Small and mid-sized machine shops want one machine to carry parts between shelves and machine tools, and to load them without a fixed robot at each station. We build specialist handling equipment and sell it through dealers, who set it up on site and do the first repairs. They need standard interfaces and pieces that they can reach and change.

The product is a seven-axis collaborative robot arm on a battery-driven wheeled base with a flat cargo surface. It works on level indoor floors with some dust and coolant splash, in aisles that it shares with people. It drives itself to a station, picks or places a part beside it, and charges at floor plates that customers already have. It is a premium product: reliability and finish count for more than the lowest price, but sales are too few to pay for much tooling.

| Need | Target or limit |
|---|---|
| Volume | 150 a year |
| Payload at the tool | 5 kg |
| Tool face | ISO 9409-1-50-4-M6 |
| Reach of the tool face past the base's flank, 1.0 m above the floor | at least 600 mm |
| Repeatability | 0.1 mm |
| Cargo | 80 kg on at least 500 x 450 mm, at most 850 mm high |
| Travel speed | at least 0.8 m/s |
| Running time | 5 h |
| Openings and aisles | passes 700 mm; turns on the spot in 1.6 m |
| Mass without cargo | at most 360 kg |
| Floor | uneven by up to 8 mm |
| Charging plate | 48 V, 40 A, 4 mm high |
| Arm protection | IP54 |
| People near the moving base | detected on all sides (ISO 3691-4) |

---

## What the aisle and the machine table ask for

The aisle fixes the plan. An opening of 700 mm leaves room for a body 620 mm wide. To turn within 1.6 m, no corner may lie more than 800 mm from the turning centre.

The arm stands on the centre line, so the first 310 mm of its reach are lost over its own base. Two links of 400 mm and 175 mm from wrist to tool face give 975 mm, which is 665 mm past the flank. The shoulder axis lies 1,008 mm above the floor.

The worst load is the arm held straight out. I take the payload's centre 100 mm beyond the tool face, and for J7 100 mm beside its axis.

- Shoulder: 5 x 9.81 x 1.075 = 53 N m, plus about 20 kg of arm centred 0.48 m out, 94 N m. Together that is 147 N m.
- Elbow: 33 N m, plus about 9.5 kg at 0.31 m, 29 N m. Together 62 N m.
- Wrist: about 15 N m.

The link masses are estimates until the first castings are weighed.

## Choices that settle the layout

| Question | Chosen | Rejected, and why |
|---|---|---|
| Drive | Two driven wheels at mid-length, four casters | Driven axle 400 mm further aft: the bumper's front corner swings at 1,094 mm, a circle of 2.19 m |
| Place of the arm | Toward the tail, 318 mm behind the axle | Over the axle: under 420 mm of deck is left ahead of the pedestal, and the cargo needs 500 |
| Joint gears | Strain wave | Planetary with 3 arcmin of play: 0.85 mm at 975 mm |
| Battery | Lithium iron phosphate, 48 V 60 Ah, 33 kg | Lead-acid at 35 Wh/kg: 82 kg, which makes the vehicle 371 kg |
| Arm links | Sand castings | Milled from solid, the shoulder starts as a block of about 20 kg; die-casting tools for seven links don't pay at 150 a year |

With the axle in the middle, the bumper's front corner is the farthest point, 714 mm out. The battery lies ahead of the axle and helps to balance the arm behind it.

## Keeping grip on an uneven floor

Four casters fixed to the chassis set the body's height and carry about half of its weight. A rigidly mounted drive wheel would hang free over a hollow, so each sits on a sprung swing arm with 12 mm of travel up and 10 mm down.

The spring presses with 410 N, 320 mm from the pivot; the wheel is 200 mm from it. That gives 656 N, and the drive's own weight brings it to about 750 N. In an 8 mm hollow about 530 N remains. The pivot lies only 60 mm above the floor, so 330 N of braking force takes only 330 x 60/200 = 99 N off the wheel. With the pivot at axle height it would be 165 N.

Wheels of 200 mm turn at 573°/s, which is 1.0 m/s. With a friction of 0.5, each wheel holds 0.5 x (750 - 99) = 326 N, and both brake the laden 407 kg with 650 N: 1.6 m/s², or 0.31 m from full speed. With both wheels in an 8 mm hollow it is 0.44 m, and coolant lengthens that: the scanners' fields must follow stops measured on a wet floor. In reverse the same lever adds to the wheel's load, and the empty vehicle brakes at up to 2.7 m/s².

The casters keep 322 x 9.81 - 1,500 = 1,660 N. With their wheels swung inward they stand 167 mm from the centre line, so the vehicle tips at about 277 N m, against 147 from the arm held still. The shoulder's peak of 290 N m could lift one side, so the arm controller must let acceleration add at most 60 N m, 207 in all; that limit isn't in the model yet. So could J2's brake in a power cut, with 302 N m, and a caster over an 8 mm dip drops the tool by 8 x (975 + 167)/334 = 27 mm. Self-locking feet, far enough outside the casters for that torque, must stand on the floor before the arm moves. Their drives, and their place among casters, wheels and bumper, have to be worked out.

## Seven joints from four cartridge sizes

Each joint is a self-contained cartridge: frameless motor, strain wave gear, crossed roller bearing, spring brake, two encoders and driver board round a hollow shaft. It can be built and tested on the bench and changed whole.

| Joints | Static need, N m | Rated / peak, N m | Brake at the output, N m |
|---|---|---|---|
| J1, J2 | 147 (J2) | 178 / 290 | 2.5 x 121 = 302 |
| J3, J4 | 62 | 87 / 204 | 1.2 x 101 = 121 |
| J5, J6 | 15 | 28 / 50 | 0.5 x 101 = 50 |
| J7 | 5 | 10 / 36 | 0.3 x 101 = 30 |

The next smaller size fails at shoulder (87), elbow (28) and wrist (10). J2 at its rated torque and 90°/s gives 280 W, and its motor is rated at 450 W. A second encoder on the output has 19 bits, so one count is 0.012 mm at full reach, and no joint needs homing.

## Materials and processes at 150 a year

| Pieces | Material | Process, and what it asks |
|---|---|---|
| Chassis, frame, battery tray | Steel S235 | Laser-cut, sawn and welded; threads in 12 mm plates |
| Deck, side panels, band, bumper | Steel DC01 | Laser and bend; flat facets, inner radius of one thickness |
| Arm links | Aluminium A356 | Sand-cast round one core; walls of about 5 mm, stock on the seats |
| Swing arms | Aluminium 6061 | Milled from 30 mm plate |
| Joint housings, output flanges | Aluminium 6061, 7075 | Turned, with the seats that must agree cut in one holding |
| Arm covers and caps | PA12 | Printed; snap collars need no tool |
| Nose, tail, skirt | ABS | Thermoformed; draft and rounded edges |
| Pedestal cover | ABS | Injection-moulded; two identical halves, so one tool makes 300 a year |

Wheels, casters, gears, motors, bearings, brakes, scanners and controllers are bought.

## Power through the arm, and back from the floor

The arm draws 1,800 W at peak, 37.5 A, behind a 40 A fuse. Cores of 4 mm² run from board to board through the joints as far as J4. Their plug is 15.6 x 8.2 mm, 17.6 mm across its corners, and passes the 18 mm cable tube, so leads are finished and tested before they are threaded. Beyond J4 the three motors take 310 W, 6.5 A, on thin cores behind an 8 A fuse.

Charging shoes hang 30 mm above the floor, and drop until a switch finds both pressed by 2 mm. On a 4 mm plate that takes 28 mm on a flat floor and 36 mm in a dip of 8 mm, which is the actuator's whole stroke and leaves nothing for tolerances. On a hump of 8 mm the switch stops them after 20 mm; the full stroke would squeeze their springs by 18 mm. At 40 A a full charge takes about 1.5 h.

## Stopping for people

Safety scanners under nose and tail watch the way ahead and behind. The bumper gives way by only 12 mm and can't absorb a stop of 310 mm. It answers obstacles at creeping speed only: from 0.1 m/s braking itself takes about 3 mm when dry. Its switches trip after 4 mm, so the wet-floor stop from that speed must fit into the other 8 mm.

The bumper leads nose and tail by its stroke. Tucked under them for a plainer body, it would lie 51 and 68 mm behind, and a tall obstacle would meet the cover first. Along the flanks it is flush with the side panels, and can't feel a tall obstacle before they do.

## Building it and getting back in

The frame is welded on the chassis plate and coated. Running gear goes in from below, then band, electrics, bumper, nose, tail and deck. The arm is built outward from its base, one cartridge and one link at a time, as far as the fork; the wrist is built aside with its two joints and the tool end, and then screwed on. Pedestal cover, cargo plate, battery and side panels come last.

The side panels stand on the chassis plate and are held by magnets. With both off, its cables unplugged and its four screws undone, the battery slides out sideways. The deck is notched round the pedestal and comes off while the arm stays.

## Check against the brief

| Target | Verdict |
|---|---|
| 5 kg payload | Met at rest, by rated torque at every joint; motion, castings and fatigue to be tested |
| Tool face | Met: four M6 on a 50 mm circle, 31.5 mm recess, 6 mm pin hole |
| 600 mm past the flank | Met, 665 mm with the tool level; with the tool pointing down, 470 mm |
| 0.1 mm repeatability | **Missed** where the body rocks; else to be tested |
| Cargo | Met in size: 556 x 524 mm, 772 mm high; 80 kg to be tested |
| 0.8 m/s | Met, 1.0 m/s |
| 5 h | Not shown: 2,880 Wh, run flat, allow 570 W on average, and the arm at its mean of 400 W, with brakes, standby and 24 V units, takes about 550 W before a wheel turns; the shares of driving and arm work, and the battery's reserve, have to be worked out, then tested |
| 700 mm opening, 1.6 m aisle | Met, 620 mm and 1.43 m |
| 360 kg | 322 kg as drawn; feet and flank scanners must fit into the other 38 kg, to be weighed |
| 8 mm floor | Met for the drive wheels' grip, 10 mm at the shorter end of travel; the body can rock on its four unsprung casters, so the arm needs the feet; the ride is to be tested |
| Charging plate | Met on a flat floor, 28 of 36 mm, and on an 8 mm hump, 20 mm; not shown in an 8 mm dip, which uses up all 36 mm: the stroke must grow by the tolerances of casters, collector and plate |
| IP54 arm | **Missed**: neither the snap covers nor the screwed lids and caps have a gasket, and each needs one that its barbs or screws can hold; then to be tested |
| People detected on all sides | **Missed**: no scanner sees the flanks |
| Dust and splash at the base | Not shown: foam mats cover the vents, but the seams of panels, hatches and deck have no gaskets; how the electrics stay dry has to be worked out |
| Arm among people | Not shown: the arm controller has a safe stop, but no safe limits of speed and force; these have to be worked out, and contact measured to ISO/TS 15066 |
| Cost | Not costed |

Because of the flanks, the vehicle may dock and turn on the spot only in marked zones that people keep out of, with its sounders on and its corners held to 0.1 m/s. I took the blind flanks for a plain body with two scanners, but they can't stay. Each flank needs its own scanner, set flush; its place and its view along the panel have to be worked out. Until then it runs only in our own trials, in such zones.

Changing a drive wheel is slow. Cargo plate and posts come off, and the vehicle is lifted straight up by long-shanked eye bolts in the posts' threads.

Needed before release, and not yet in the model that follows: flank scanners, feet, gaskets, a longer charging stroke, safe limits for the arm and wet-floor stops.

design.py (build123d, millimetres) builds the pieces and their assembly, and ends with product, the parts list, where each made piece names the folder of its shop programs. Its other words: bodies: what moves as one, the first standing still; joins: how the copies of a body hold; joints: a tree, each at 0 in the pose drawn; stops: copies that meet at the end of a range; couples: gears, screws, belts and cables; rolls: how it runs on the floor; springs: their two ends; cables: drawn only; order: each copy with the way it comes from, and how far; show: about six seconds of the product at work; along: threaded on before the wire is fixed; carries: the load of its use; yearly: how many are made in a year; spec: the ratings, loads, sizes and flows of such a product; drives: what moves each axis; tools: tool points with their payload. Part 1 of 5:

FILE: design.py
import math
from collections import defaultdict, namedtuple
from functools import cache

from build123d import *


# ---------------------------------------------------------------- the arm's axes
ARM_X, ARM_Z = 318, 698  # middle of the arm's foot
SHOULDER_RISE, UPPER_ARM, FOREARM, WRIST = 310, 400, 400, 175
POSE = (7, -50.5, 0, 68, 0, -53, 0)
HALF_TURNS = (0, 0, 180, 0, 180, 0, 0)  # elbow and fork stand to the other side
LIMITS = (180, 105, 180, 115, 180, 110, 180)
SPEEDS = (90, 90, 120, 120, 180, 180, 180)

# ---------------------------------------------------------------- joint cartridges
# What the two large and the two small cartridges share: rotor shaft and its bore, bearing, seal, the shaft's nose and its seal, cable tube and its bearing,
# the output's pilot and dowel, brake, circle of the standoffs, encoder rings, board, and the motor lead's hole.
Family = namedtuple("Family", "name shaft bore bearing race_out race_wide inner_out outer_in seal_out seal_wide nose nose_seal tube tube_bore steady pilot dowel dowel_r "
                              "plate brake brake_long post_circle motor_ring output_ring board lead_hole lead_r screw")
Steady = namedtuple("Steady", "bearing inner_out outer_in race_out race_wide")
# The large cable tube passes an XT60 plug, 15.6 x 8.2, on its finished lead.
LARGE = Family("large", 30, 22, "6806", 42, 7, 33.8, 38.2, 37, 4, 25, 32, 20, 18, Steady("6704", 22, 25, 27, 4), 40, 5, 28, 7, 58, 13, 70, 42, 30, 84, 6, 33.5, 3)
SMALL = Family("small", 17, 13, "6803", 26, 5, 19.9, 23.1, 23, 3, 15, 21, 12, 9, Steady("6701", 13.8, 16.1, 18, 4), 24, 3, 16, 6, 34, 11, 41, 32, 22, 58, 4, 19.5, 2.5)
# By size of strain wave gear: ratio, outside, bolt circle and bolt; circular spline's outside, bolt circle and width; flexspline;
# output flange and the next link's bolt; widths of crossed roller, flexspline rim and housing flange;
# motor housing, stator, stack, end winding and rotor; rated and peak torque as far as gear, motor and driver all give it, brake torque, watts.
Size = namedtuple("Size", "name family ratio out circle bolt spline spline_circle spline_wide flex flange flange_thick link_bolt "
                          "roller rim collar housing stator stack winding rotor rated peak holding watts")
S32 = Size("32", LARGE, 120, 142, 132, 5, 110, 100, 14, 82, 116, 14, 8, 22, 4, 10, 112, 100, 20, 4, 64, 178, 290, 2.5, 450)
S25 = Size("25", LARGE, 100, 110, 102, 4, 85, 76, 10, 64, 92, 12, 6, 18, 3, 10, 90, 76, 17, 3.5, 48, 87, 204, 1.2, 250)
S17 = Size("17", SMALL, 100, 80, 74, 3, 60, 54, 7, 44, 66, 10, 4, 16, 3, 7, 66, 55, 13, 3, 34, 28, 50, 0.5, 120)
S14 = Size("14", SMALL, 100, 70, 64, 3, 50, 44, 6, 36, 56, 9, 3, 14, 3, 9, 59, 46, 10, 2.5, 30, 10, 36, 0.3, 70)
SIZES = (S32, S25, S17, S14)
JOINT_SIZES = (S32, S32, S25, S25, S17, S17, S14)
PILOT_HIGH, LUG_THICK, BOARD_THICK, HEAD_GAP = 3, 2.5, 1.6, 2.5
SOCKET_HIGH, BRAKE_LEAD, CABLE_BEND = 3.5, 7.5, 3.3  # a cable bends with a radius of 3.3 diameters
# A plug: how far it stands out of its socket, the height of its leads, their pitch, and the socket's holes (diameter, behind the mouth, aside).
Plug = namedtuple("Plug", "long high pitch holes")
XT60 = Plug(13, 4.2, 7.2, ((2.7, 16, -3.6), (2.7, 16, 3.6)))  # Amass XT60PW, 30 A and 60 A peak
MICRO_FIT, PICO_LOCK = Plug(7.5, 2.2, 3, ((3, 4.6, 0),)), Plug(1.5, 1.7, 0, ())  # Molex 43650-0200, 8.5 A, and 504050-0591, 3 A
# A socket on a driver board: its plug, x and y of its mouth, the way that it faces, and whether it stands on the motor's side. Of each pair the first is for power, the second for the bus.
Socket = namedtuple("Socket", "plug x y heading behind", defaults=(False,))
INLETS = {LARGE: (Socket(XT60, -8, -28, 180), Socket(PICO_LOCK, 18, -30, 0)), SMALL: (Socket(MICRO_FIT, 6, -26.5, 270, True), Socket(PICO_LOCK, -6.5, -25.5, 270, True))}
OUTLETS = {LARGE: (Socket(XT60, 22, 0, 180), Socket(PICO_LOCK, -12, 0, 0)), SMALL: (Socket(MICRO_FIT, 16, 0, 180), Socket(PICO_LOCK, -9, 0, 0))}
FUSED_OUTLET = Socket(MICRO_FIT, 14, 14, 225)  # on the large board, behind a fuse of 8 A: the wrist's thin cores begin here
PAST_BOARD, CABLE_WAY = (46.5, 47.8), (55, 26)  # radii at which power and bus pass a large board's edge; angle from the neck and width of their ways in a cover's collar
PRESS, SLIP, BOND, REGISTER_PLAY, GEAR_PLAY = 0.04, 0.04, 0.02, 0.12, 0.01  # on the diameter
GEAR_SPIGOT, TUBE_COLLAR = 1.5, 1.5  # height of the registers between housing, gear and output bearing, and of the cable tube's collar
TRACK_HIGH, TRACK_WIDE, STEADY_Z, SHAFT_END, HUB_END = 3, 4, 3.5, 8.5, 12.5  # the encoder rings; above their tracks: the tube's bearing, the shaft's end, and the end of the hub on it
TRACK_LIP = 1  # by which the output encoder's ring stops on the cable tube's end
DOWEL_PRESS, DOWEL_PLAY = 0.02, 0.02  # reamers under and over a dowel
DOWEL_ANGLE, LEAD_ANGLE, BRAKE_LEAD_ANGLE, POST_ANGLE, HEAD_ANGLE = 90, 210, 330, 30, 65

# ---------------------------------------------------------------- links; z runs along the link from its pitch axis, y along that axis
WALL, COVER_WALL, SEAM = 5, 2.5, 0.3
COLLAR = (0.3, 1.7, 5)  # a cover's collar: its two faces inside the opening, and its length past the catch
LIP, RELIEF, BARB = 2, 2, 0.7  # the lip that a cover snaps behind, the undercut that is milled behind it, and the barbs' reach
STOCK, DRAFT = 2, 1.2  # left on the faces of castings that are machined
ROOT, LID_ROOT = 22, 23  # the radius by which the side walls of a neck's cup run up into head or paddle, and that of the lid's back over it
SPOT_FACE = {4: 9, 6: 12, 8: 16}  # the machined seats of the link screws
LINK_ANGLE = {LARGE: 53, SMALL: 45}  # of the four link screws between the axes; the large ones stand clear of the heads' inner walls
ACCESS_D, ACCESS_PLAY, ACCESS_WEB = 17, 0.3, 2  # three plugged holes in each head, through which the link screws under it are spot-faced and driven
BASE_D, BASE_HIGH, FOOT_D, FOOT_THICK, FOOT_ROOT, FOOT_FLAT, FOOT_CIRCLE = 156, 145, 216, 12, 18, 170, 190
BASE_OUTPUT, BASE_MOUTH, BASE_DOT, FOOT_PIN = 158, 144, 104, 11
BASE_LEDGE, BASE_RECESS, SOCKET_PLATE, SOCKET_PLATE_SCREWS = (130, 16), (154, 4.5), 4, 140  # the plate that closes the foot
ARM_SOCKET, ARM_SOCKET_NUT = (25, 34, 12), (32, 6)  # its thread, and its length below and above that plate's underside
# A skin's rows: z, from y, to y, the y at which it is widest, half its width, and how full it is toward either y (2 is an ellipse).
# Shoulder and elbow: head's radius, neck's face and floor, rim of the neck's cup, head's inner face, barrel's diameter, cover's radius and seat,
# and the shelf's height at the head and at its lip.
Head = namedtuple("Head", "rows radius neck floor rim face barrel cover seat shelf lip lid_screw below above")
SHOULDER = Head(((-156, -77, 77, 0, 77, 2, 2), (-144, -77, 77, 0, 77, 2, 2), (-132, -84, 83, 0, 82, 2.1, 2), (-118, -93, 86, 0, 87, 2.4, 2),
                 (-90, -99, 88, 0, 95, 2.8, 2), (-50, -102, 90, 0, 100, 3, 2), (20, -102, 90, 0, 100, 3, 2), (84, -96, 90, 0, 100, 3, 2)),
                78, -152, 10, -124, -16, 150, 68, -80, -106, -120, (26, 59), S32, S32)
ELBOW = Head(((-156, -61, 61, 0, 61, 2, 2), (-143, -62, 62, 0, 62, 2, 2), (-130, -68, 68, 0, 67, 2.1, 2), (-116, -75, 70, 0, 71, 2.3, 2),
              (-85, -83, 73, 0, 77, 2.6, 2), (-45, -87, 74, 0, 82, 2.8, 2), (15, -87, 74, 0, 82, 2.8, 2), (70, -78, 74, 0, 82, 2.8, 2)),
             64, -152, 9, -126, -11, 119, 55, -66, -106, -122, (20, 46), S25, S25)
# Upper arm and forearm: paddle's radius, inner face and hub's thickness, cap's seat (z at y = 0, slant, y and radius of its opening), the cap's rim as a row
# from that opening's middle, neck's end, next output face, mouth, the side cover's seat, end and small radius, and the radius at the paddle's root.
Bulb = namedtuple("Bulb", "rows radius face hub cap_z slant cap_y opening cap_rim neck output mouth seat cover_end small_r root below above")
UPPER = Bulb(((-80, -20, 96, 52, 84, 2, 3.2), (-25, -30, 104, 52, 83, 2, 3.2), (30, -48, 104, 46, 75, 2, 3), (85, -64, 100, 26, 68, 2, 2.6),
              (140, -73, 92, 6, 72, 2, 2.2), (190, -75, 79, 0, 75, 2, 2), (214, -67, 68, 0, 67, 2, 2), (231, -60, 60, 0, 60, 2, 2), (246, -60, 60, 0, 60, 2, 2)),
             75, 48, 10, 132, 13, -11, 49, (-57, 63, -20, 70, 4, 2.1), 242, 248, 111, 82, 112, 30, 15, S32, S25)
FORE = Bulb(((-68, -16, 90, 46, 71, 2, 3.2), (-20, -24, 98, 46, 70, 2, 3.2), (40, -42, 97, 42, 61, 2, 3), (95, -58, 93, 28, 56, 2, 2.7),
             (150, -70, 86, 8, 66, 2, 2.2), (200, -73, 76, 0, 72, 2, 2), (222, -67, 68, 0, 67, 2, 2), (239, -60, 60, 0, 60, 2, 2), (253, -60, 60, 0, 60, 2, 2)),
            62, 42, 9, 146, 13, -13, 45, (-53, 59, -20, 64, 4, 2.1), 249, 255, 110, 77, 118, 24, 4, S25, S17)
HUB_PROUD, LEDGE, CAP_HIGH = 1.5, 4, 19
CAP_DOME = ((0, 1), (0.45, 0.95), (0.75, 0.81), (0.93, 0.52), (1, 0.16))  # shares of the height and of the rim
FORK_ROWS = ((-149, -60, 60, 0, 60, 2, 2), (-134, -61, 65, 0, 61, 2, 2), (-108, -60, 85, 8, 60, 2, 2.4), (-72, -50, 97, 30, 57, 2, 2.9),
             (-32, -30, 101, 50, 59, 2, 3.2), (12, -20, 102, 56, 63, 2, 3.2), (60, -20, 97, 56, 64, 2, 3.2))
FORK_R, FORK_NECK, FORK_FLOOR, FORK_FACE, FORK_HUB = 55, FORE.output - FOREARM, 7, 70, 7
FORK_LID_Z, FORK_SLANT, FORK_LID_THICK, FORK_LID_SCREW = -113, 20, 3, (19, 40)
FORK_COVER_R, FORK_SEAT, FORK_BORE, FORK_SCREW_R, FORK_BOSS_R, FORK_BOSS_Y = 45, 91, 68, 39.5, 27, 104
FORK_BOSS, FORK_BOSS_ANGLE = (29, 21, 23), 30  # the egg on the cover: its radii at the foot and their distance, and the way it points
WRIST_ROWS = ((-55, -20, 58, -8, 7, 2, 5), (-53, -29, 60, -8, 17, 2, 5), (-46, -42, 62, -8, 32, 2, 5), (-33, -55, 63, -8, 45, 2, 5), (-16, -63, 64, -8, 53, 2, 5),
              (6, -66, 64, -8, 55, 2, 5), (42, -64, 60, -7, 54, 2, 3.4), (76, -61, 50, -5, 52, 2, 2.2), (102, -58, 48, -4, 51, 2, 2), (113, -48, 48, 0, 48, 2, 2), (128, -48, 48, 0, 48, 2, 2))
WRIST_BARREL, WRIST_END, WRIST_TUBE, WRIST_NECK, WRIST_OUTPUT, WRIST_MOUTH = 96, 64, 90, 124, 146, 86
WRIST_CAP = ((46, -70), (46, 42, 26), (-80, 106), (-80, -70))  # the blue cap's edge, seen along x
WRIST_BAND, WRIST_CONE = 13, ((48.2, 116), (55, 70))  # a band runs along the cap's slanted edge; beyond it the neck is a cone (r, z)
WRIST_CAP_SIDE, WRIST_CAP_LOW, WRIST_CAP_BOSS = 38, 80, 3.8  # y of the cap's two side screws, z of the third, and what lies under their heads
# The blue rings, J1 to J7: outside, the bore that they are bonded into, and their two faces below the output face.
RINGS = ((157, BASE_MOUTH, -13, -1), (151, 142.4, -13, -1), (123, UPPER.mouth, -6, -1), (120, 110.4, -10, -1), (122, FORE.mouth, -6, -1), (98, 80.4, -6, -1), (97, WRIST_MOUTH, -22, -19))
RING_SPIGOT, RING_PLAY, DOT, BULB_DOTS, WRIST_DOTS = 3, 0.12, 4, (30, 150, 270), ((0, 108), (55, 0))  # the dots: angles on a bulb, y and z on the wrist
TOOL_RIM, TOOL_D, TOOL_SKIRT, TOOL_RIM_HIGH, TOOL_WEB, TOOL_ROOM, TOOL_TOP = 94, 86, -18, 8, 4, 66, 19.5
TOOL_PLATE, TOOL_PLATE_THICK, TOOL_SCREWS, TOOL_BUTTON_Z, TOOL_PORTS = 80, 3, 73, 10, (45, 135)
TOOL_BOSS, TOOL_BOSS_HALF, TOOL_COVE = 225, (85, 48), 4  # opposite the button the rim runs on as a boss: its heading, half its angle at rim and tip, and the cove at its slanted edges
ISO_RIM, ISO_CIRCLE, ISO_RECESS, ISO_DEEP, ISO_PIN, ISO_THREAD = 63, 50, 31.5, 6, 6, 6  # ISO 9409-1-50-4-M6
ISO_THREAD_DEEP, ISO_PIN_DEEP, FLANGE_RING = 11.5, 8, (41, 60, 4)  # its holes are blind, and end in a ring on its back: inside, outside and height
TOOL_BOARD, TOOL_BOARD_FLAT, TOOL_BOARD_SCREWS, TOOL_BOARD_LIFT = 56, 13, 32, 5  # the flat leaves room behind the ports
TOOL_SOCKET, PORT_SOCKET, PORT_THREAD = -8.8, (15, 12.2), (8, 1)  # mouths of the board's sockets, and the ports' thread, IEC 61076-2-104

# ---------------------------------------------------------------- screws: clearance hole, and head diameters of ISO 4762 and ISO 7380
CLEAR = {2.5: 2.9, 3: 3.4, 4: 4.5, 5: 5.5, 6: 6.6, 8: 9, 10: 11}
CAP_HEAD = {2.5: 4.5, 3: 5.5, 4: 7, 5: 8.5, 6: 10, 8: 13, 10: 16}
BUTTON_HEAD = {3: 5.7, 4: 7.6, 5: 9.5, 6: 10.5, 8: 14}
SUNK_HEAD = {4: 8.96, 6: 13.44, 8: 17.92}  # ISO 10642
SOCKET = {2.5: 2, 3: 2.5, 4: 3, 5: 4, 6: 5, 8: 6, 10: 8}
PITCH = {2.5: 0.45, 3: 0.5, 4: 0.7, 5: 0.8, 6: 1, 8: 1.25, 10: 1.5}

# ---------------------------------------------------------------- the vehicle's skin; the nose points to -x, the drive axle lies at x = 0
HALF, DECK, SILL = 310, 680, 126
DECK_HALF, PANEL_TOP, NOSE_SEAM, TAIL_SEAM, GAP = 272, 593, -378, 421, 1
NOSE_X, NOSE_V, NOSE_HALF, NOSE_LEAN, BELT, BELT_SIDE = -674, 31, 266, 0.275, 184, 200
NOSE_ROUND, CORNER_ROUND, NOSE_LINE, SKIRT_BACK = 110, 105, 600, 22
TAIL_X, TAIL_V, TAIL_KINK, TAIL_TOP, TAIL_FOOT = 636, 34, 416, 525, 595
SHELL, SHELL_HALF = 3, 308  # the formed covers end just behind the side panels
SHELL_DRAFT, SHELL_ROUND = 1.5, 8
PANEL = ((-529, SILL), (458, SILL), (498, 410), (TAIL_SEAM, PANEL_TOP), (-452, PANEL_TOP, 50), (-560, BELT_SIDE))
PANEL_THICK = 1.5
FILTER, FILTER_THICK, FILTER_SQUEEZE = ((-30, -14, 5), (116, -14, 5), (148, 134, 5), (-22, 134, 5)), 6, 2
HATCH = ((-511, 153, 5), (-287, 153, 5), (-279, 195, 5), (-333, 315, 5), (-499, 315, 5), (-531, 198, 5))
HATCH_MAGNETS, HATCH_TILT = ((-460, 162), (-340, 162), (-510, 240), (-309, 240)), 265  # pressed above this line, the hatch tips open
VENTS = (((-432, 388), 15.5), ((292, 242), 8))  # each field's lowest, foremost slot, and its lean
VENT_COUNT, VENT_PITCH, VENT_SLOT = (5, 6), (25, 24), (16, 7)
LIGHT_WIDE, LIGHT_TOP, LIGHT_THICK, LIGHT_FRONT, LIGHT_LAMPS, LIGHT_PITCH = 42, 445, 14, 4, 6, 43
LIGHT_BOARD, LIGHT_SOCKET, LENS_PLAY, LENS_CORNER = (5, 18), 40, 0.08, 2
FRONT_LIGHT = ((203, BELT), (NOSE_HALF, BELT), (HALF + 2, BELT_SIDE + 1), (HALF + 2, BELT_SIDE + 21), (NOSE_HALF, BELT + 20), (212, BELT + 20))  # y, z
REAR_LIGHT = ((230, 406), (DECK_HALF, 406), (HALF + 2, 397), (HALF + 2, 419), (DECK_HALF, 427), (230, 427))
BUMPER_LOW, BUMPER_TOP, SHEET = 28, 78, 2
# Bumper ends: the top's corners from the seam to the middle, how far each face draws in toward the floor, and the top's inner edge
FRONT_BUMPER = (((-475, HALF), (-589, HALF), (-660, 272), (-691, 0)), (0, 12, 36), ((-475, 297.5), (-500, 265), (-500, 130), (-458, 100)))
REAR_BUMPER = (((396, HALF), (536, HALF), (620, 280), (652, 0)), (0, 5, 38), ((396, 297.5), (436, 280), (465, 247), (486, 215), (486, 146), (448, 120), (414, 98)))
BAND_LOW, BAND_HALF = 80, 300
FRONT_BAND, REAR_BAND = (-556, 269, -511, -485), (498, 264, 445, 378)  # x of the end, its half width, x of the corner on the side, x of the seam
PLATE_X, PLATE_HALF, PLATE_Z, PLATE_THICK, PLATE_CORNER = (-424, 132), 262, 764, 8, 10
POST_X, POST_Y, POST_D, POST_SPIGOT = (-394, 96), 232, 45, 20
PEDESTAL_FOOT, PEDESTAL_TOP, PEDESTAL_HIGH, PEDESTAL_CORNER, PEDESTAL_EDGE = 238, 200, 120, 22, 4.5
PEDESTAL_SCREW, PEDESTAL_POST, PEDESTAL_WELL, PEDESTAL_Z, DECK_NOTCH = 82, 100, 9, DECK + 0.5, 222
CAMERA_X, CAMERA = -304, (42, 58, 40)
DOME_AT, DOME_D, SIGNAL_AT, SIGNAL, STOP_AT, STOP_D = (242, 216), 54, (309, 195), (24, 50), (455, 160), 36
STOP_HOLE, PANEL_NUT = 22.3, (28.5, 5)  # IEC 60947-5-1
SCANNER_X, SCANNER_D, SCANNER_LOW = (-586, 528), 58, 81
SCANNER_SCREWS, CARRIER_SCREWS = (14, 20), (54, 30)

# ---------------------------------------------------------------- chassis and running gear
FLOOR_LOW, FLOOR, ROOF_LOW, ROOF = 160, 172, 658, 670  # faces of the chassis plate and of the top plate
TUBE, TUBE_WALL, UPRIGHT_X, UPRIGHT_Y, RAIL_TOP, SHELF_THICK = 40, 3, (-394, 150, 400), 232, 430, 4
RIVET_NUT, GROMMET = (9, 10, 15), (50, 56, 1.5)  # hole, head and length of an M6 rivet nut; hole, flange and wall of a cable bushing
UPRIGHT_HOLES = (205, 265, 345, 555)
FAN_MOUNTS = ((2, 1), (2, 2))  # upright and hole
PANEL_MAGNETS, MAGNET, PANEL_RESTS = ((0, 2), (0, 3), (1, 0), (2, 0), (2, 3)), (32, 8, 3), (-200, 300)  # upright and hole of each magnet; its size, and how deep its screw is sunk
PANEL_PIN_Y, STIFFENER_X, HATCH_LUGS, ACTUATOR = 290, (-370, 410), ((-360, 215), (-360, 345)), (36, 22, 8)  # the lugs: on the hatch, and on the panel
WHEEL_D, WHEEL_WIDE, WHEEL_Y, WHEEL_SHAFT = 200, 50, 245, 20
CASTER_X, CASTER_Y, CASTER_D, CASTER_WIDE, CASTER_TRAIL, CASTER_HOLES = 373, 195, 125, 36, 28, (40, 30)
SWING_Y, SWING_THICK, SWING_RING, SWING_WEB, PIVOT_X, PIVOT_Z, PIVOT_D, PIVOT_BOSS, BUSH = 195, 30, 96, 8, -200, 60, 16, 44, (20, 12, 26)
GUIDE_D, GUIDE_STEM, GUIDE_HOLE, GUIDE_THREAD = 18, 12, 20, (20, 1, 22)  # the thread's diameter, pitch and length
SPRING_X, SPRING_SEAT, SPRING_D, SPRING_WIRE, SWING_TAIL, DROOP = 120, 62, 32, 4, 50, 17.5
SPRING_COILS, SPRING_FREE, SPRING_FITTED = 11, 122, 84  # 410 N, so that each wheel bears 750 N with its drive's weight
SPRING_NUT = (32, 8)  # it sets the spring by 5 either way, which is 85 N at the wheel
GEARBOX_D, GEARBOX_PILOT, GEARBOX_CIRCLE, GEARBOX_NECK = 80, 60, 70, (56, 24)  # planetary wheel gearbox of frame size 80, with its bearings in the neck
BLOCK, BLOCK_SCREWS, BLOCK_GAP, BLOCK_WEB, BLOCK_GRIP = (64, 70, 120), (22, 25.5), SWING_THICK + 2.4, 56, 80
WHEEL_BOX = (204, 70, 46)
BATTERY_X, BATTERY, BATTERY_SCREWS = -235, (250, 456, 200), (80, 238)
HANGERS = {"front": ((-530, 110), (-520, 250)), "rear": ((476, 110), (467, 258)), "side": ((-230, 276), (230, 276))}
STUBS, STUB_LOW, STROKE = {"front": (-510, 58), "rear": (462, 58)}, 68, 12  # the bumper gives way by its stroke in every direction, until it meets the stubs
FEELERS = {"front": (-500, 0), "rear": (475, 0), "side": (135, 274)}  # the bumper's switches
FEELER_HEAD, FEELER_TIP, FEELER_DIP, FEELER_HOLE, FEELER_LIFT = 16, 2, 5, 15, 8  # the plunger's cone, how far it dips into the bumper's hole, and its stroke; it trips at half its dip
FEELER_BARREL, FEELER_NUT, FEELER_WASHER = (18, 1, 90, 130), (24, 4), (34, 2)  # the barrel's thread, pitch and ends
FEELER_BRACKET, FEELER_SEAT, FEELER_PLAY, FEELER_SCREWS = (36, 30, 4), 108, 3.5, 7  # its width, reach and sheet; its underside; the barrel's play in it to every side
BUFFER, SPACER = 20, (7, 12)
BRACKET_Y, BRACKET_WIDE, BRACKET_FOOT, BRACKET_SLEEVE, BRACKET_SCREWS, NOSE_BRACKET_X, TAIL_BRACKET_X = 160, 20, 10, 9, (0, 22), -540, 478
SLEEVE_FLANGE, SLEEVE_PRESS = (14, 1.5), 0.08
DECK_BAR_Y, DECK_SCREW_X, TAB_Y, TAB_SCREW_X = 160, (-340, 20, 370), 106, (358, 374)
CORE_STEP, CORE_SCREWS, CORE_BORE = 180, 42, 50
FAN_AT, FAN, FAN_HOLES, FAN_SLOT, FAN_WASHER = (333, 305), (120, 25), 105, (10, 14), 0.8
SWITCH_PANEL, SWITCH_HOLES = (-468, 255), (30, 70, 110)  # one behind each hatch; its holes above the chassis plate
CONTROLS = {-1: ("Charging socket", "Isolator", "Reset button"), 1: ("Pendant socket", "Wheel release", "Arm release")}
# Electrical units: size, places (x, y, face that they stand on), what they are, grams and colour.
SHELF = RAIL_TOP + SHELF_THICK
UNITS = {
    "Arm controller": ((340, 330, 150), [(-56, 0, SHELF)], "seven-axis arm controller 48 V DC, 400 W mean and 1800 W peak, with standby and brake inputs and safe stop", 12000, "dark grey paint"),
    "Vision computer": ((110, 220, 70), [(-307, 0, SHELF)], "fanless industrial computer 24 V 35 W", 2400, "black paint"),
    "Vehicle controller": ((150, 130, 60), [(291, 115, SHELF)], "vehicle controller with radio 24 V 15 W", 1500, "grey paint"),
    "Safety controller": ((150, 110, 75), [(291, -115, SHELF)], "two-channel safety controller 24 V 8 W, with safe speed and standstill monitoring for two encoders", 900, "#e8c21a plastic"),
    "Wheel amplifier": ((130, 80, 60), [(10, -120, FLOOR), (10, 120, FLOOR)], "servo amplifier 48 V 30 A peak, safe torque off, logic and brake output on 24 V", 900, "black paint"),
    "Contactor": ((54, 54, 70), [(225, -45, FLOOR), (325, -45, FLOOR), (140, 110, FLOOR)], "DC contactor 48 V 100 A with precharge, coil 24 V", 450, "black plastic"),
    "Converter": ((150, 90, 50), [(290, 95, FLOOR)], "DC converter 48 V to 24 V 300 W", 1100, "aluminium"),
    "Main fuse": ((80, 36, 40), [(10, -30, FLOOR)], "fuse 80 A 58 V in holder", 200, "black plastic"),
    "Charge fuse": ((60, 30, 34), [(135, 165, FLOOR)], "fuse 50 A 58 V in holder", 110, "black plastic"),
    "Converter fuse": ((60, 30, 34), [(280, 170, FLOOR)], "fuse 15 A 58 V in holder", 110, "black plastic"),
    "Arm fuse": ((60, 30, 34), [(280, -170, FLOOR)], "fuse 40 A 58 V in holder", 110, "black plastic"),
    "Standby fuse": ((60, 30, 34), [(135, -165, FLOOR)], "fuse 4 A 58 V in holder", 110, "black plastic"),
    "Brake relay": ((60, 30, 50), [(20, -185, FLOOR)], "safety relay, two force-guided contacts in series for 48 V 2 A DC, coils 24 V", 160, "#e8c21a plastic"),
    "Socket fuse": ((60, 30, 34), [(-455, -125, FLOOR)], "fuse 25 A 58 V in holder", 110, "black plastic"),
    "Socket diode": ((60, 30, 34), [(-455, 10, FLOOR)], "blocking diode module 100 V 60 A on an insulated base", 120, "black plastic"),
    "Panel switch": ((36, 13, 26), [(215, -290, FLOOR), (215, 290, FLOOR)], "coded magnetic safety switch 24 V, two channels", 40, "#c0281e plastic"),
    "Return bar": ((70, 50, 24), [(130, -30, FLOOR)], "covered bus bar 48 V 150 A, eight studs, on an insulating base", 260, "black plastic"),
    "Brake resistor": ((140, 44, 30), [(280, -115, FLOOR)], "braking resistor 4.7 ohm 200 W with chopper", 500, "aluminium"),
}
COLLECTOR_AT, COLLECTOR, SHOE_LOW, SHOE_STROKE, COLLECTOR_RAM = (120, 0), (60, 110, 112), 30, 36, (10, 20, 40, 12)  # the ram: half its sides, and its head's place and height


# ================================================================ features that the pieces share
CUT, KEEP = Mode.SUBTRACT, Mode.INTERSECT
MIDDLE = ((0, 0),)


def across(y=0.0):
    """The plane at y whose normal is +y."""
    return Plane((0, y, 0), x_dir=(1, 0, 0), z_dir=(0, 1, 0))


def polar(r, angle):
    return r * math.cos(math.radians(angle)), r * math.sin(math.radians(angle))


def circle_of(d, count, start=0.0):
    return [polar(d / 2, start + 360 * k / count) for k in range(count)]


def grid(x, y, middle=(0, 0)):
    """The corners of a rectangle, x and y to either side of its middle."""
    return sorted({(middle[0] + i * x, middle[1] + j * y) for i in (-1, 1) for j in (-1, 1)})


def outline(points, plane=Plane.XY):
    """A polygon; a corner's third figure is its radius."""
    with BuildSketch() as sketch:
        Polygon(*[p[:2] for p in points], align=None)
        for p in points:
            if len(p) > 2:
                fillet(sketch.vertices().sort_by_distance((p[0], p[1], 0))[0], p[2])
    face = sketch.face()
    return plane * (face if face.normal_at().Z > 0 else -face)


def egg(big, small, far):
    """A circle about the origin and a smaller one up the y axis, with their tangents."""
    lean = math.degrees(math.asin((big - small) / far))
    (x0, y0), (x1, y1) = polar(big, lean), polar(small, lean)
    with BuildSketch() as sketch:
        with BuildLine():
            CenterArc((0, 0), big, 180 - lean, 180 + 2 * lean)
            CenterArc((0, far), small, lean, 180 - 2 * lean)
            for side in (-1, 1):
                Line((side * x0, y0), (side * x1, far + y1))
        make_face()
    return sketch.face()


def radial(angle):
    """The plane whose normal points out from the z axis at that angle; its y is z."""
    return Plane((0, 0, 0), x_dir=(*polar(1, angle + 90), 0), z_dir=(*polar(1, angle), 0))


def turned(points, plane=Plane.XY, mode=Mode.ADD, arc=360):
    """Revolves a profile of (r, z) about the plane's normal; a corner's third figure is its chamfer."""
    corners = []
    for before, p, after in zip([points[-1], *points], points, [*points[1:], points[0]]):
        here = Vector(p[0], 0, p[1])
        corners += [here + (Vector(q[0], 0, q[1]) - here).normalized() * p[2] for q in (before, after)] if len(p) > 2 else [here]
    return revolve(plane * Face(Wire.make_polygon(corners)), Axis(plane.origin, plane.z_dir), arc, mode=mode)


def rod(d, z0, z1, at=MIDDLE, plane=Plane.XY, mode=Mode.ADD):
    with Locations(*[plane.location * Pos(x, y, (z0 + z1) / 2) for x, y in at]):
        Cylinder(d / 2, abs(z1 - z0), mode=mode)


def bore(d, z0, z1, at=MIDDLE, plane=Plane.XY):
    rod(d, z0, z1, at, plane, CUT)


def ring(inside, outside, z0, z1, plane=Plane.XY, mode=Mode.ADD):
    turned([(inside / 2, z0), (outside / 2, z0), (outside / 2, z1), (inside / 2, z1)], plane, mode)


def slab(x0, x1, y0, y1, z0, z1, mode=Mode.ADD, radius=0.0, plane=Plane.XY):
    """A block between limits, with its upright edges rounded."""
    corners = [(x, y, radius) if radius else (x, y) for x, y in ((x0, y0), (x1, y0), (x1, y1), (x0, y1))]
    extrude(outline(corners, plane.offset(min(z0, z1))), abs(z1 - z0), mode=mode)


def along_x(points, reach=140, mode=Mode.ADD):
    """Extrudes an outline of (y, z) to both sides."""
    extrude(outline(points, Plane.YZ.offset(-reach)), 2 * reach, mode=mode)


def barbs(r, catch, angles, plane, wide=12):
    """Barbs on a cover's collar, under the catch of an opening of radius r; their backs slope, so that the cover can be prised off."""
    for angle in angles:
        arc = math.degrees(wide / r)
        turned([(r - 1, catch + 0.9), (r + BARB, catch - 0.1 - BARB), (r + BARB, catch - 1.4), (r - 0.5, catch - 4.5), (r - 1, catch - 4.5)],
               Plane(plane.location * Rot(0, 0, angle - arc / 2)), arc=arc)


def snap_collar(r, top, catch, plane):
    """A round collar that hangs from top into an opening of radius r, and snaps behind its edge."""
    ring(2 * (r - COLLAR[1]), 2 * (r - COLLAR[0]), catch - COLLAR[2], top, plane)
    barbs(r, catch, (45, 135, 225, 315), plane)


def snap_seat(r, plane):
    """The opening and undercut for a round collar, behind the plane."""
    bore(2 * r, -LIP, 0, plane=plane)
    bore(2 * (r + RELIEF), -LEDGE, -LIP, plane=plane)


def eased(rows, count):
    """Rows at even steps, on curves that pass through the given ones and never overshoot them."""
    steps = [math.hypot(b[0] - a[0], max(abs(v - u) for u, v in zip(a[1:3] + a[4:5], b[1:3] + b[4:5]))) for a, b in zip(rows, rows[1:])]
    rates = [[(v - u) / h for u, v in zip(a, b)] for a, b, h in zip(rows, rows[1:], steps)]
    slopes = [rates[0], *([2 * p * q / (p + q) if p * q > 0 else 0 for p, q in zip(a, b)] for a, b in zip(rates, rates[1:])), rates[-1]]
    out = []
    for i in range(count):
        s, k = i * sum(steps) / (count - 1), 0
        while k < len(steps) - 1 and s > steps[k]:
            s, k = s - steps[k], k + 1
        t, h = s / steps[k], steps[k]
        out.append([(1 + 2 * t) * (1 - t) ** 2 * a + t * (1 - t) ** 2 * h * p + t * t * (3 - 2 * t) * b + t * t * (t - 1) * h * q
                    for a, b, p, q in zip(rows[k], rows[k + 1], slopes[k], slopes[k + 1])])
    return out


def section(z, y0, y1, mid, half, full0, full1):
    """The points of one row's outline."""
    points = []
    for c, s in circle_of(2, 24, -90):
        n, depth = (full1, y1 - mid) if s > 0 else (full0, mid - y0)
        r = (abs(c) ** n + abs(s) ** n) ** (-1 / n)
        points.append(Vector(half * r * c, mid + depth * r * s, z))
    return points


@cache
def skin(rows, wall=0.0, domed=False):
    """A smooth body through the rows; with a wall, the room inside it. A domed one is closed at its first row."""
    rings = [section(*row) for row in eased(rows, 20)]
    if wall and domed:
        rings = [section(*row) for row in eased(tuple((r[0] + wall * max(0, r[0] / rows[0][0]), r[1] + wall, r[2] - wall, r[3], r[4] - wall * min(1, r[4] / 40), *r[5:]) for r in rows), 20)]
    elif wall:
        inner = []
        for k, points in enumerate(rings):
            low, high = rings[max(k - 1, 0)], rings[min(k + 1, len(rings) - 1)]
            normals = [(points[(i + 1) % len(points)] - points[i - 1]).cross(high[i] - low[i]).normalized() for i in range(len(points))]
            inner.append([p - Vector(n.X, n.Y, 0) * (wall / (1 - n.Z ** 2)) for p, n in zip(points, normals)])
        rings = inner
    return Solid.make_loft([Wire([Edge.make_spline(points, periodic=True, parameters=list(range(len(points) + 1)))]) for points in rings])


def round_end(r, way, straight):
    """Trims a link to a half round about its pitch axis, with flat sides that run straight on for a way."""
    with BuildSketch(Plane.XZ) as profile:
        with BuildLine():
            ThreePointArc((-r, 0), (0, -way * r), (r, 0))
            Polyline((r, 0), (r, way * straight), (r + 40, way * (straight + 60)), (r + 40, way * 300), (-r - 40, way * 300),
                     (-r - 40, way * (straight + 60)), (-r, way * straight), (-r, 0))
        make_face()
    extrude(profile.sketch, 140, both=True, mode=KEEP)


# ================================================================ standard parts
def hex_socket(m, top, depth):
    with BuildSketch(Plane.XY.offset(top)) as socket:
        RegularPolygon(m / 2, 6, major_radius=False)
    extrude(socket.sketch, -depth, mode=CUT)


def make_cap_screw(m, length):
    with BuildPart() as screw:
        turned([(0, -length), (m / 2, -length, m / 10), (m / 2, 0), (CAP_HEAD[m] / 2, 0), (CAP_HEAD[m] / 2, m, m / 10), (0, m)])
        hex_socket(SOCKET[m], m, m / 2)
    return screw.part


def make_button_screw(m, length):
    r = BUTTON_HEAD[m] / 2
    with BuildPart() as screw:
        turned([(0, -length), (m / 2, -length, m / 10), (m / 2, 0), (r, 0), (r, 0.08 * m), (0.8 * r, 0.32 * m), (0.45 * r, 0.55 * m), (0, 0.55 * m)])
        hex_socket(0.6 * m, 0.55 * m, 0.35 * m)
    return screw.part


def make_flat_screw(m, length):
    with BuildPart() as screw:
        turned([(0, -length), (m / 2, -length, m / 10), (m / 2, -0.62 * m), (1.12 * m, 0), (0, 0)])
        hex_socket(0.6 * m, 0, 0.4 * m)
    return screw.part


def make_set_screw(m, length):
    with BuildPart() as screw:
        turned([(0, -length), (m / 2, -length, m / 10), (m / 2, 0), (0, 0)])
        hex_socket(m / 2, 0, m / 2)
    return screw.part


def make_dowel(d, length):
    with BuildPart() as pin:
        turned([(0, 0), (d / 2, 0, d / 10), (d / 2, length, d / 10), (0, length)])
    return pin.part


def make_diamond_pin(d, length, free):
    """Its free end bears only along x, so that it and a round dowel go into two reamed holes at once."""
    with BuildPart() as pin:
        add(make_dowel(d, length))
        for side in (-1, 1):
            extrude(outline([(-d / 2, side * d / 10), (0, side * d / 3), (d / 2, side * d / 10), (d / 2, side * d), (-d / 2, side * d)], Plane.XY.offset(length - free)), free, mode=CUT)
    return pin.part


def make_ring(inside, outside, high, *edge):
    """Washers, bearing rings, bushes and plain tubes; edge is their chamfer."""
    with BuildPart() as part:
        turned([(inside / 2, 0, *edge), (outside / 2, 0, *edge), (outside / 2, high, *edge), (inside / 2, high, *edge)])
    return part.part


def make_rivet_nut():
    """Without the bulge that setting raises behind the wall"""
    hole, head, long = RIVET_NUT
    with BuildPart() as nut:
        turned([(3, -long), (hole / 2, -long, 0.5), (hole / 2, (hole - head) / 2), (head / 2, 0), (3.3, 0), (3.3, -6), (3, -6)])
    return nut.part


def make_grommet(thick):
    """A snap bushing with twelve fingers; z = 0 is the plate's upper face."""
    (hole, flange, wall), r = GROMMET, GROMMET[0] / 2 - 0.2
    with BuildPart() as bushing:
        turned([(r - wall, wall, 0.7), (flange / 2, wall), (flange / 2, 0), (r, 0), (r, -thick - 0.2), (hole / 2 + 0.5, -thick - 0.2), (r - 0.3, -thick - 3), (r - wall, -thick - 3)])
        with Locations((0, 0, -thick / 2 - 1.5)), PolarLocations(r, 12):
            Box(6, 2, thick + 3, mode=CUT)
    return bushing.part


def make_standoff(m, high, stud):
    with BuildPart() as post:
        with BuildSketch():
            RegularPolygon(m * 0.8, 6, major_radius=False)
        extrude(amount=high)
        rod(m, -stud, 0)
        bore(m, high - 8, high)
    return post.part


# ================================================================ joint cartridge, with z = 0 on its output face
Levels = namedtuple("Levels", "spline roller rim front seat stator back plate brake tracks board")


def levels(s):
    """Where each layer of a cartridge begins, from the output face backward."""
    spline = -s.flange_thick
    roller = spline - s.spline_wide
    rim = roller - s.roller
    front = rim - s.rim
    stator = front - 6 - s.winding
    back = stator - s.stack - s.winding - 3
    plate = back - s.family.plate
    brake = plate - s.family.brake_long
    return Levels(spline, roller, rim, front, front - s.collar, stator, back, plate, brake, brake - 7, brake - 7 - HEAD_GAP)


def outer_holes(s, holding):
    """Of twelve holes, four hold the cartridge together and eight fasten it to its link."""
    return [p for k, p in enumerate(circle_of(s.circle, 12)) if (k % 3 == 0) == holding]


def spline_holes(s):
    return circle_of(s.spline_circle, 8, 22.5)


def link_holes(s):
    between = LINK_ANGLE[s.family]
    return [polar(s.spline_circle / 2, half + angle) for half in (0, 180) for angle in (0, between, 90, 180 - between)]


def plate_holes(s):
    return circle_of((s.housing + s.stator) / 2, 6)


def post_holes(f):
    return circle_of(f.post_circle, 3, POST_ANGLE)


def dowel_hole(s):
    return [polar(s.family.dowel_r, DOWEL_ANGLE)]


def front_bearing(s):
    """z of the front bearing's rear face."""
    return levels(s).front - 4


def make_motor_housing(s):
    f, z = s.family, levels(s)
    nose = front_bearing(s) + f.race_wide + 1  # behind it lie wave spring and bearing, bonded under the spring's preload; ahead of it the seal
    tip, boss, seat = nose + f.seal_wide + 1.5, f.race_out / 2 + 3, (f.race_out + BOND) / 2
    register, spigot = (s.housing - REGISTER_PLAY) / 2, (s.spline - GEAR_PLAY) / 2
    with BuildPart() as housing:
        turned([(f.seal_out / 2, tip, 0.5), (boss, tip, 0.5), (boss, z.front + GEAR_SPIGOT), (spigot, z.front + GEAR_SPIGOT, 0.5), (spigot, z.front),
                (s.out / 2, z.front, 0.5), (s.out / 2, z.seat, 0.5), (register, z.seat), (register, z.back, 0.5), (s.stator / 2 + SLIP / 2, z.back, 0.5),
                (s.stator / 2 + SLIP / 2, z.stator), (s.stator / 2 - 2, z.stator), (s.stator / 2 - 2, front_bearing(s)), (seat, front_bearing(s), 0.5),
                (seat, nose), (f.seal_out / 2, nose)])
        bore(s.bolt, z.seat, z.front, outer_holes(s, True))
        bore(CLEAR[s.bolt], z.seat, z.front, outer_holes(s, False))
        bore(f.screw, z.back, z.back + 7, plate_holes(s))
    return housing.part


def make_end_plate(s):
    f, z = s.family, levels(s)
    floor = z.back + 2 - f.race_wide
    with BuildPart() as plate:
        turned([(f.race_out / 2, z.back + 2, 0.5), (s.stator / 2, z.back + 2, 0.5), (s.stator / 2, z.back), (s.housing / 2 - 0.2, z.back), (s.housing / 2 - 0.2, z.plate, 0.3),
                (f.outer_in / 2, z.plate), (f.outer_in / 2, floor), (f.race_out / 2, floor)])
        bore(CLEAR[f.screw], z.plate, z.back, plate_holes(s))
        bore(f.screw, z.plate, z.back + 2, post_holes(f))
        bore(f.lead_hole, z.plate, z.back + 2, [polar(f.lead_r, LEAD_ANGLE)])
    return plate.part


def shaft_seats(s):
    """Diameter and ends of the seats for encoder hub and brake, rear bearing, rotor, front bearing, wave generator and inner seal."""
    f, z = s.family, levels(s)
    hub, seat = f.shaft - 1 + PRESS, f.shaft + 0.01
    steps = (z.tracks + SHAFT_END, z.plate - 1, z.back + 2, front_bearing(s), z.roller - 3, z.spline - 1, z.spline + f.seal_wide + 1)
    return list(zip((hub, seat, f.shaft + 3 - SLIP, seat, hub, f.nose), steps, steps[1:]))


def make_rotor_shaft(s):
    steps = [(d / 2, z) for d, *ends in shaft_seats(s) for z in ends]
    with BuildPart() as shaft:
        turned([(s.family.bore / 2, steps[0][1]), (*steps[0], 0.5), *steps[1:-1], (*steps[-1], 0.5), (s.family.bore / 2, steps[-1][1])])
    return shaft.part


def tube_seat(s):
    """Diameter and rear end of the cable tube's seat in the output flange, and the diameter of its collar."""
    return s.family.tube + 1, levels(s).spline + s.family.seal_wide + 2, s.family.tube + 4


def make_output_flange(s):
    """Its seal runs on the rotor shaft's nose, and keeps the gear's grease out of the hollow shaft."""
    f, z, (seat, end, collar) = s.family, levels(s), tube_seat(s)
    sunk, seal = PILOT_HIGH - TUBE_COLLAR, z.spline + f.seal_wide
    with BuildPart() as flange:
        turned([(collar / 2 + 0.2, PILOT_HIGH), ((f.pilot - SLIP) / 2, PILOT_HIGH, 0.5), ((f.pilot - SLIP) / 2, 0), (s.flange / 2, 0, 0.5), (s.flange / 2, z.spline - 2, 0.5),
                ((s.spline + SLIP) / 2, z.spline - 2, 0.5), ((s.spline + SLIP) / 2, z.spline), (f.nose_seal / 2, z.spline, 0.5), (f.nose_seal / 2, seal), (f.nose / 2 + 1, seal),
                (f.nose / 2 + 1, end), (seat / 2, end), (seat / 2, sunk, 0.3), (collar / 2 + 0.2, sunk)])
        bore(CLEAR[s.bolt], z.spline, 0, spline_holes(s))
        bore(CAP_HEAD[s.bolt] + 0.5, -s.bolt - 1, 0, spline_holes(s))
        bore(s.link_bolt, z.spline, 0, link_holes(s))
        bore(f.dowel - DOWEL_PRESS, z.spline, 0, dowel_hole(s))
    return flange.part


def make_cable_tube(s):
    """Pressed into the output flange up to its collar; its far end runs in a bearing, and carries the output encoder's ring."""
    f, tip, (seat, end, collar) = s.family, levels(s).tracks + TRACK_LIP, tube_seat(s)
    sunk, tight, stem = PILOT_HIGH - TUBE_COLLAR, (seat + PRESS) / 2, (f.tube - GEAR_PLAY) / 2
    with BuildPart() as tube:
        turned([(f.tube_bore / 2, PILOT_HIGH, 0.5), (collar / 2, PILOT_HIGH), (collar / 2, sunk), (tight, sunk), (tight, end, 0.3), (stem, end),
                (stem, tip, 0.3), (f.tube_bore / 2, tip, 0.3)])
    return tube.part


def make_encoder_hub(f):
    """Pressed on the rotor shaft's end, it holds the cable tube's bearing and the motor encoder's ring; z = 0 is the magnetic track."""
    grip, seat, web, neck = (f.shaft - 1) / 2, (f.steady.race_out + BOND) / 2, f.tube / 2 + 1.5, f.shaft / 2 + 2
    spigot, inside, floor = f.motor_ring / 2 - TRACK_WIDE - BOND / 2, f.output_ring / 2 + 0.5, STEADY_Z + f.steady.race_wide
    with BuildPart() as hub:
        turned([(inside, 1), (spigot, 1, 0.3), (spigot, TRACK_HIGH), (f.motor_ring / 2, TRACK_HIGH), (f.motor_ring / 2, TRACK_HIGH + 2.5), (neck, TRACK_HIGH + 2.5), (neck, HUB_END, 0.3),
                (grip, HUB_END, 0.3), (grip, SHAFT_END), (web, SHAFT_END), (web, floor), (seat, floor), (seat, STEADY_Z, 0.3), (inside, STEADY_Z)])
    return hub.part


def make_bearing_outer(f):
    """The outer ring with balls and seals."""
    r, balls, wide = f.outer_in / 2, f.inner_out / 2 + 0.05, f.race_wide
    with BuildPart() as race:
        turned([(r, 0), (f.race_out / 2, 0, 0.3), (f.race_out / 2, wide, 0.3), (r, wide), (r, wide - 0.3), (balls, wide - 0.3), (balls, 0.3), (r, 0.3)])
    return race.part


def rim_register(s):
    """Diameter of the ground spigot on the flexspline's rim, which centres the output bearing."""
    return s.spline + 8


def make_roller_outer(s):
    z, r, seat = levels(s), s.spline / 2 + 2.7, (rim_register(s) + GEAR_PLAY) / 2
    middle, sunk = (z.roller + z.rim) / 2, z.rim + GEAR_SPIGOT + 0.2
    with BuildPart() as race:
        turned([(r, z.roller), (s.out / 2, z.roller, 0.3), (s.out / 2, z.rim, 0.3), (seat, z.rim, 0.3), (seat, sunk), (r, sunk), (r, middle - 1.5), (r + 1.5, middle), (r, middle + 1.5)])
        bore(CLEAR[s.bolt], z.rim, z.roller, circle_of(s.circle, 12))
    return race.part


def make_roller_inner(s):
    """The inner ring, whose ground lip centres the circular spline; the row of rollers is drawn as a ridge"""
    z, r, seat = levels(s), s.spline / 2 + 2.6, (s.spline + GEAR_PLAY) / 2
    middle, lip = (z.roller + z.rim) / 2, z.roller + GEAR_SPIGOT + 0.5
    with BuildPart() as race:
        turned([(s.flex / 2 + 1.5, z.roller), (seat, z.roller), (seat, lip, 0.3), (r, lip), (r, middle + 1.5), (r + 1.5, middle), (r, middle - 1.5), (r, z.rim + 1), (s.flex / 2 + 1.5, z.rim + 1)])
        bore(s.bolt, z.rim + 1, z.roller, spline_holes(s))
    return race.part


def make_flexspline(s):
    """Round and without teeth, like the circular spline and the wave generator"""
    z, r, spigot = levels(s), s.flex / 2, rim_register(s) / 2
    with BuildPart() as hat:
        turned([(r - 0.8, z.spline - 1), (r, z.spline - 1), (r, z.rim), (spigot - 1.2, z.rim), (spigot - 1.2, z.rim + GEAR_SPIGOT), (spigot, z.rim + GEAR_SPIGOT, 0.3), (spigot, z.rim),
                (s.out / 2, z.rim), (s.out / 2, z.front), (s.spline / 2, z.front), (s.spline / 2, z.rim - 0.8), (r - 0.8, z.rim - 0.8)])
        bore(CLEAR[s.bolt], z.front, z.rim, circle_of(s.circle, 12))
    return hat.part


def make_circular_spline(s):
    z = levels(s)
    with BuildPart() as spline:
        ring(s.flex + 0.2, s.spline, z.roller, z.spline)
        bore(CLEAR[s.bolt], z.roller, z.spline, spline_holes(s))
    return spline.part


def make_wave_generator(s):
    z, r, hub = levels(s), s.flex / 2 - 0.9, (s.family.shaft - 1) / 2
    with BuildPart() as cam:
        turned([(hub, z.spline - 1), (hub + 3, z.spline - 1), (hub + 3, z.spline - 3), (0.8 * r, z.spline - 3), (0.8 * r, z.spline - 1), (r, z.spline - 1), (r, z.roller),
                (hub + 3, z.roller), (hub + 3, z.roller - 3), (hub, z.roller - 3)])
    return cam.part


def make_stator(s):
    """A laminated ring with twelve wound teeth."""
    z, inside = levels(s), s.rotor / 2 + 0.5
    deep = s.stator / 2 - 3 - inside
    with BuildPart() as stator:
        turned([(inside, z.stator), (s.stator / 2, z.stator, 0.3), (s.stator / 2, z.stator - s.stack, 0.3), (inside, z.stator - s.stack)])
        with Locations((0, 0, z.stator - s.stack / 2)), PolarLocations(inside + 0.3 + deep / 2, 12):
            Box(deep - 1, 0.48 * inside, s.stack + 2 * s.winding)
    return stator.part


def make_rotor(s):
    """Fourteen magnets on an iron hub."""
    z, hub = levels(s), (s.family.shaft + 3) / 2
    with BuildPart() as rotor:
        ring(2 * hub, s.rotor, z.stator - s.stack, z.stator)
        with Locations((0, 0, z.stator - s.stack / 2)), PolarLocations(s.rotor / 2, 14):
            Box(4, 1, s.stack, mode=CUT)
    return rotor.part

def make_brake_body(s):
    """Coil, springs and armature in one ring with three lugs; z = 0 is the end plate."""
    f = s.family
    with BuildPart() as brake:
        ring(f.shaft + 5, f.brake, -f.brake_long, 0)
        with Locations((0, 0, -LUG_THICK / 2)), PolarLocations(f.post_circle / 2 - 2, 3, POST_ANGLE):
            Box(11, 8, LUG_THICK)
        bore(f.brake - 5, -4.7, -2.3)
        bore(CLEAR[f.screw], -LUG_THICK, 0, post_holes(f))
    return brake.part


def make_brake_disc(s):
    """The hub is pressed on the shaft; the disc floats on the hub's splines, and is drawn in one with it"""
    f = s.family
    with BuildPart() as disc:
        ring(f.shaft - 1, f.shaft + 4, 6 - f.brake_long, -1)
        ring(f.shaft + 4, f.brake - 6, -4.5, -2.5)
    return disc.part


def make_motor_encoder_ring(f):
    """z = 0 is the magnetic track."""
    return make_ring(f.motor_ring - 2 * TRACK_WIDE, f.motor_ring, TRACK_HIGH)


def make_output_encoder_ring(f):
    lip, seat, outside = f.tube_bore / 2, (f.tube + BOND) / 2, f.output_ring / 2
    with BuildPart() as track:
        turned([(lip, 0, 0.3), (outside, 0), (outside, TRACK_HIGH), (seat, TRACK_HIGH), (seat, TRACK_LIP), (lip, TRACK_LIP)])
    return track.part


def read_head_span(f):
    """From inside the output encoder's track to outside the motor encoder's."""
    return f.output_ring / 2 - TRACK_WIDE - 0.5, f.motor_ring / 2 + 1


def make_read_head(f):
    """Reads both tracks; it is soldered to the back of the driver board."""
    with BuildPart() as head:
        slab(*read_head_span(f), -4, 4, 0.5 - HEAD_GAP, 0)
    return head.part


def board_holes(f):
    return [(x, -y) for x, y in post_holes(f)]


def board_bore(f):
    return f.tube_bore + 2


def socket_plane(socket):
    """On the board, at a socket's mouth; x points to the plug."""
    return Plane(Pos(socket.x, socket.y) * Rot(0, 0, socket.heading))


def make_driver_board(f):
    with BuildPart() as board:
        ring(board_bore(f), f.board, 0, BOARD_THICK)
        bore(f.screw + 0.2, 0, BOARD_THICK, board_holes(f))
        for socket in (INLETS[f][0], OUTLETS[f][0], *[FUSED_OUTLET] * (f is LARGE)):
            for d, back, aside in socket.plug.holes:
                bore(d, 0, BOARD_THICK, [(-back, aside)], socket_plane(socket))
    return board.part


def ring_bore(joint):
    return 2 + (JOINT_SIZES[joint].flange if joint < 6 else JOINT_SIZES[joint].out)


def make_joint_ring(joint):
    (outside, mouth, low, high), inside = RINGS[joint], ring_bore(joint)
    spigot = (mouth - RING_PLAY) / 2
    with BuildPart() as band:
        turned([(inside / 2, high), (outside / 2, high, 0.5), (outside / 2, low), (spigot, low), (spigot, low - RING_SPIGOT, 0.5), (spigot - 2.5, low - RING_SPIGOT), (spigot - 2.5, high - 2), (inside / 2, high - 2)])
    return band.part


# ================================================================ links of the arm; each is a casting, then the faces that are machined on it
def seat_thick(s):
    return 2 * s.bolt + 2


def cartridge_seat(s, plane, mouth, end):
    """Mouth, seat, register and threads for a cartridge whose output face lies in the plane."""
    seat = levels(s).seat
    turned([(0, end + 10), (mouth / 2, end + 10), (mouth / 2, seat), (s.housing / 2, seat, 0.5), (s.housing / 2, seat - seat_thick(s)), (0, seat - seat_thick(s))], plane, CUT)
    bore(s.bolt, seat - seat_thick(s), seat, outer_holes(s, False), plane)


def output_seat(s, plane, thick, spot=0):
    """Register, bolt holes and dowel hole of a wall that sits on an output flange; a cast wall is spot-faced for the screws."""
    turned([(0, 0), (s.family.pilot / 2 + 0.5, 0), (s.family.pilot / 2, 0.5), (s.family.pilot / 2, thick), (0, thick)], plane, CUT)
    bore(CLEAR[s.link_bolt], -STOCK, thick, link_holes(s), plane)
    bore(s.family.dowel + DOWEL_PLAY, -STOCK, thick, dowel_hole(s), plane)
    if spot:
        bore(spot, thick - STOCK, thick, link_holes(s), plane)


def drafted_end(z, way, r, plane=Plane.XY):
    """Ends a casting in a ridge along its parting, which leaves draft and stock on the face at z."""
    ridge, edge, far = z + way * (STOCK + r * math.tan(math.radians(DRAFT))), z + way * (STOCK - r * math.tan(math.radians(DRAFT))), z + way * 30
    extrude(plane * outline([(-2 * r, edge), (0, ridge), (2 * r, edge), (2 * r, far), (-2 * r, far)], Plane.XZ), 140, both=True, mode=CUT)


def base_blank():
    with BuildPart() as blank:
        turned([(0, -5), (FOOT_D / 2, -5), (FOOT_D / 2, FOOT_THICK + STOCK), (BASE_D / 2, FOOT_ROOT, 3), (BASE_D / 2, BASE_HIGH + 5), (0, BASE_HIGH + 5)])
        drafted_end(0, -1, FOOT_D / 2)
        drafted_end(BASE_HIGH, 1, BASE_D / 2)
    return blank.part


def base_room():
    seat = BASE_OUTPUT + levels(S32).seat
    under, ledge, high = seat - seat_thick(S32), BASE_LEDGE[0] / 2, BASE_LEDGE[1]
    with BuildPart() as room:
        turned([(0, -10), (ledge, -10), (ledge, high), (BASE_D / 2 - WALL, high + 8), (BASE_D / 2 - WALL, under, 3), (S32.housing / 2 - STOCK, under), (S32.housing / 2 - STOCK, seat + STOCK),
                (BASE_MOUTH / 2 - STOCK, seat + STOCK), (BASE_MOUTH / 2 - STOCK, BASE_HIGH + 10), (0, BASE_HIGH + 10)])
    return room.part


def socket_plate_holes():
    return circle_of(SOCKET_PLATE_SCREWS, 4)


def make_base():
    with BuildPart() as base:
        add(base_blank())
        add(base_room(), mode=CUT)
        bore(FOOT_D + 10, -10, 0)
        bore(FOOT_D, BASE_HIGH, BASE_HIGH + 10)
        cartridge_seat(S32, Plane.XY.offset(BASE_OUTPUT), BASE_MOUTH, 0)
        bore(CLEAR[8], 0, FOOT_THICK, circle_of(FOOT_CIRCLE, 8, 22.5))
        bore(BASE_RECESS[0], 0, BASE_RECESS[1])
        bore(4, 0, BASE_LEDGE[1] - 2, socket_plate_holes())
        ring(FOOT_FLAT, FOOT_D + 10, FOOT_THICK, FOOT_ROOT + 5, mode=CUT)
        bore(6 + DOWEL_PLAY, 0, FOOT_ROOT, circle_of(FOOT_CIRCLE, 2, 90))  # dowels
        bore(DOT, BASE_MOUTH / 2 - 2, BASE_D, [(0, BASE_DOT)], radial(180))
    return base.part


def socket_plate_leaf():
    return Leaf(Face(Wire.make_circle(BASE_RECESS[0] / 2 - 0.3), [Wire.make_circle(ARM_SOCKET[0] / 2 + 0.2)]))


def make_socket_plate():
    """Carries the arm's socket; it is screwed under the foot after J1 has been plugged in. Its upper face looks down."""
    with BuildPart() as plate:
        fold(socket_plate_leaf(), SOCKET_PLATE)
        with Locations(*[(x, y, SOCKET_PLATE) for x, y in socket_plate_holes()]):
            CounterSinkHole(CLEAR[4] / 2, SUNK_HEAD[4] / 2, counter_sink_angle=90)  # ISO 10642 M4
    return plate.part


# ---------------------------------------------------------------- shoulder and elbow
def head_output(h):
    """y of the output face of the cartridge that a head carries."""
    return h.face - levels(h.above).seat


@cache
def head_skin(h, wall=0.0):
    with BuildPart() as body:
        add(skin(h.rows, wall))
        round_end(h.radius - wall, -1, 100)
    return body.part


def lid_holes(h):
    return [(side * h.lid_screw[0], h.lid_screw[1]) for side in (-1, 1)]


@cache
def head_room(h):
    """The core: the head's inside, the neck's cup, and the openings for cartridge, cover and cables."""
    inner = h.face - seat_thick(h.above)
    with BuildPart() as beside:
        along_x([(h.face - 1, 140), (h.face - 1, h.rim, ROOT), (140, h.rim), (140, 140)])
        bore(h.barrel, h.face - 5, h.face + STOCK, plane=across())
    with BuildPart() as room:
        add(head_skin(h, WALL))
        along_x([(-140, h.neck + h.floor, 3), (140, h.neck + h.floor, 3), (140, h.rim + ROOT), (h.face, h.rim + ROOT), (h.face, h.rim + 1),
                 (inner, h.rim + 1, 3), (inner, 140), (-140, 140)], mode=KEEP)
        bore(2 * h.cover + 2 * WALL, -140, h.seat + LEDGE, plane=across())
        add(beside.part)
        rod(h.above.housing - 2 * STOCK, inner - 1, h.face + 10, plane=across())
        rod(2 * head_opening(h) - 2 * STOCK, h.seat - STOCK - 1, h.seat + LEDGE + 1, plane=across())
        rod(2 * h.cover - 2 * STOCK, -140, h.seat - STOCK, plane=across())
        rod(h.below.family.pilot - 2 * STOCK, h.neck - 30, h.neck + h.floor + 1)
    return room.part


def head_opening(h):
    return h.cover - 7


def head_blank(h):
    with BuildPart() as blank:
        add(head_skin(h))
        drafted_end(h.neck, -1, h.radius)
    return blank.part


def access_holes(h):
    return [(x, y) for x, y in link_holes(h.below) if y < h.face]


def make_head(h):
    with BuildPart() as head:
        add(head_skin(h))
        add(head_room(h), mode=CUT)
        bore(200, h.neck - 10, h.neck)
        output_seat(h.below, Plane.XY.offset(h.neck), h.floor, SPOT_FACE[8])
        bore(ACCESS_D, 0, h.radius, access_holes(h))
        bore(3, h.neck, h.neck + h.floor, lid_holes(h))
        cartridge_seat(h.above, across(head_output(h)), h.barrel + 4, 0)
        bore(2 * h.cover, -140, h.seat, plane=across())
        snap_seat(head_opening(h), Plane.XZ.offset(-h.seat))
    return head.part
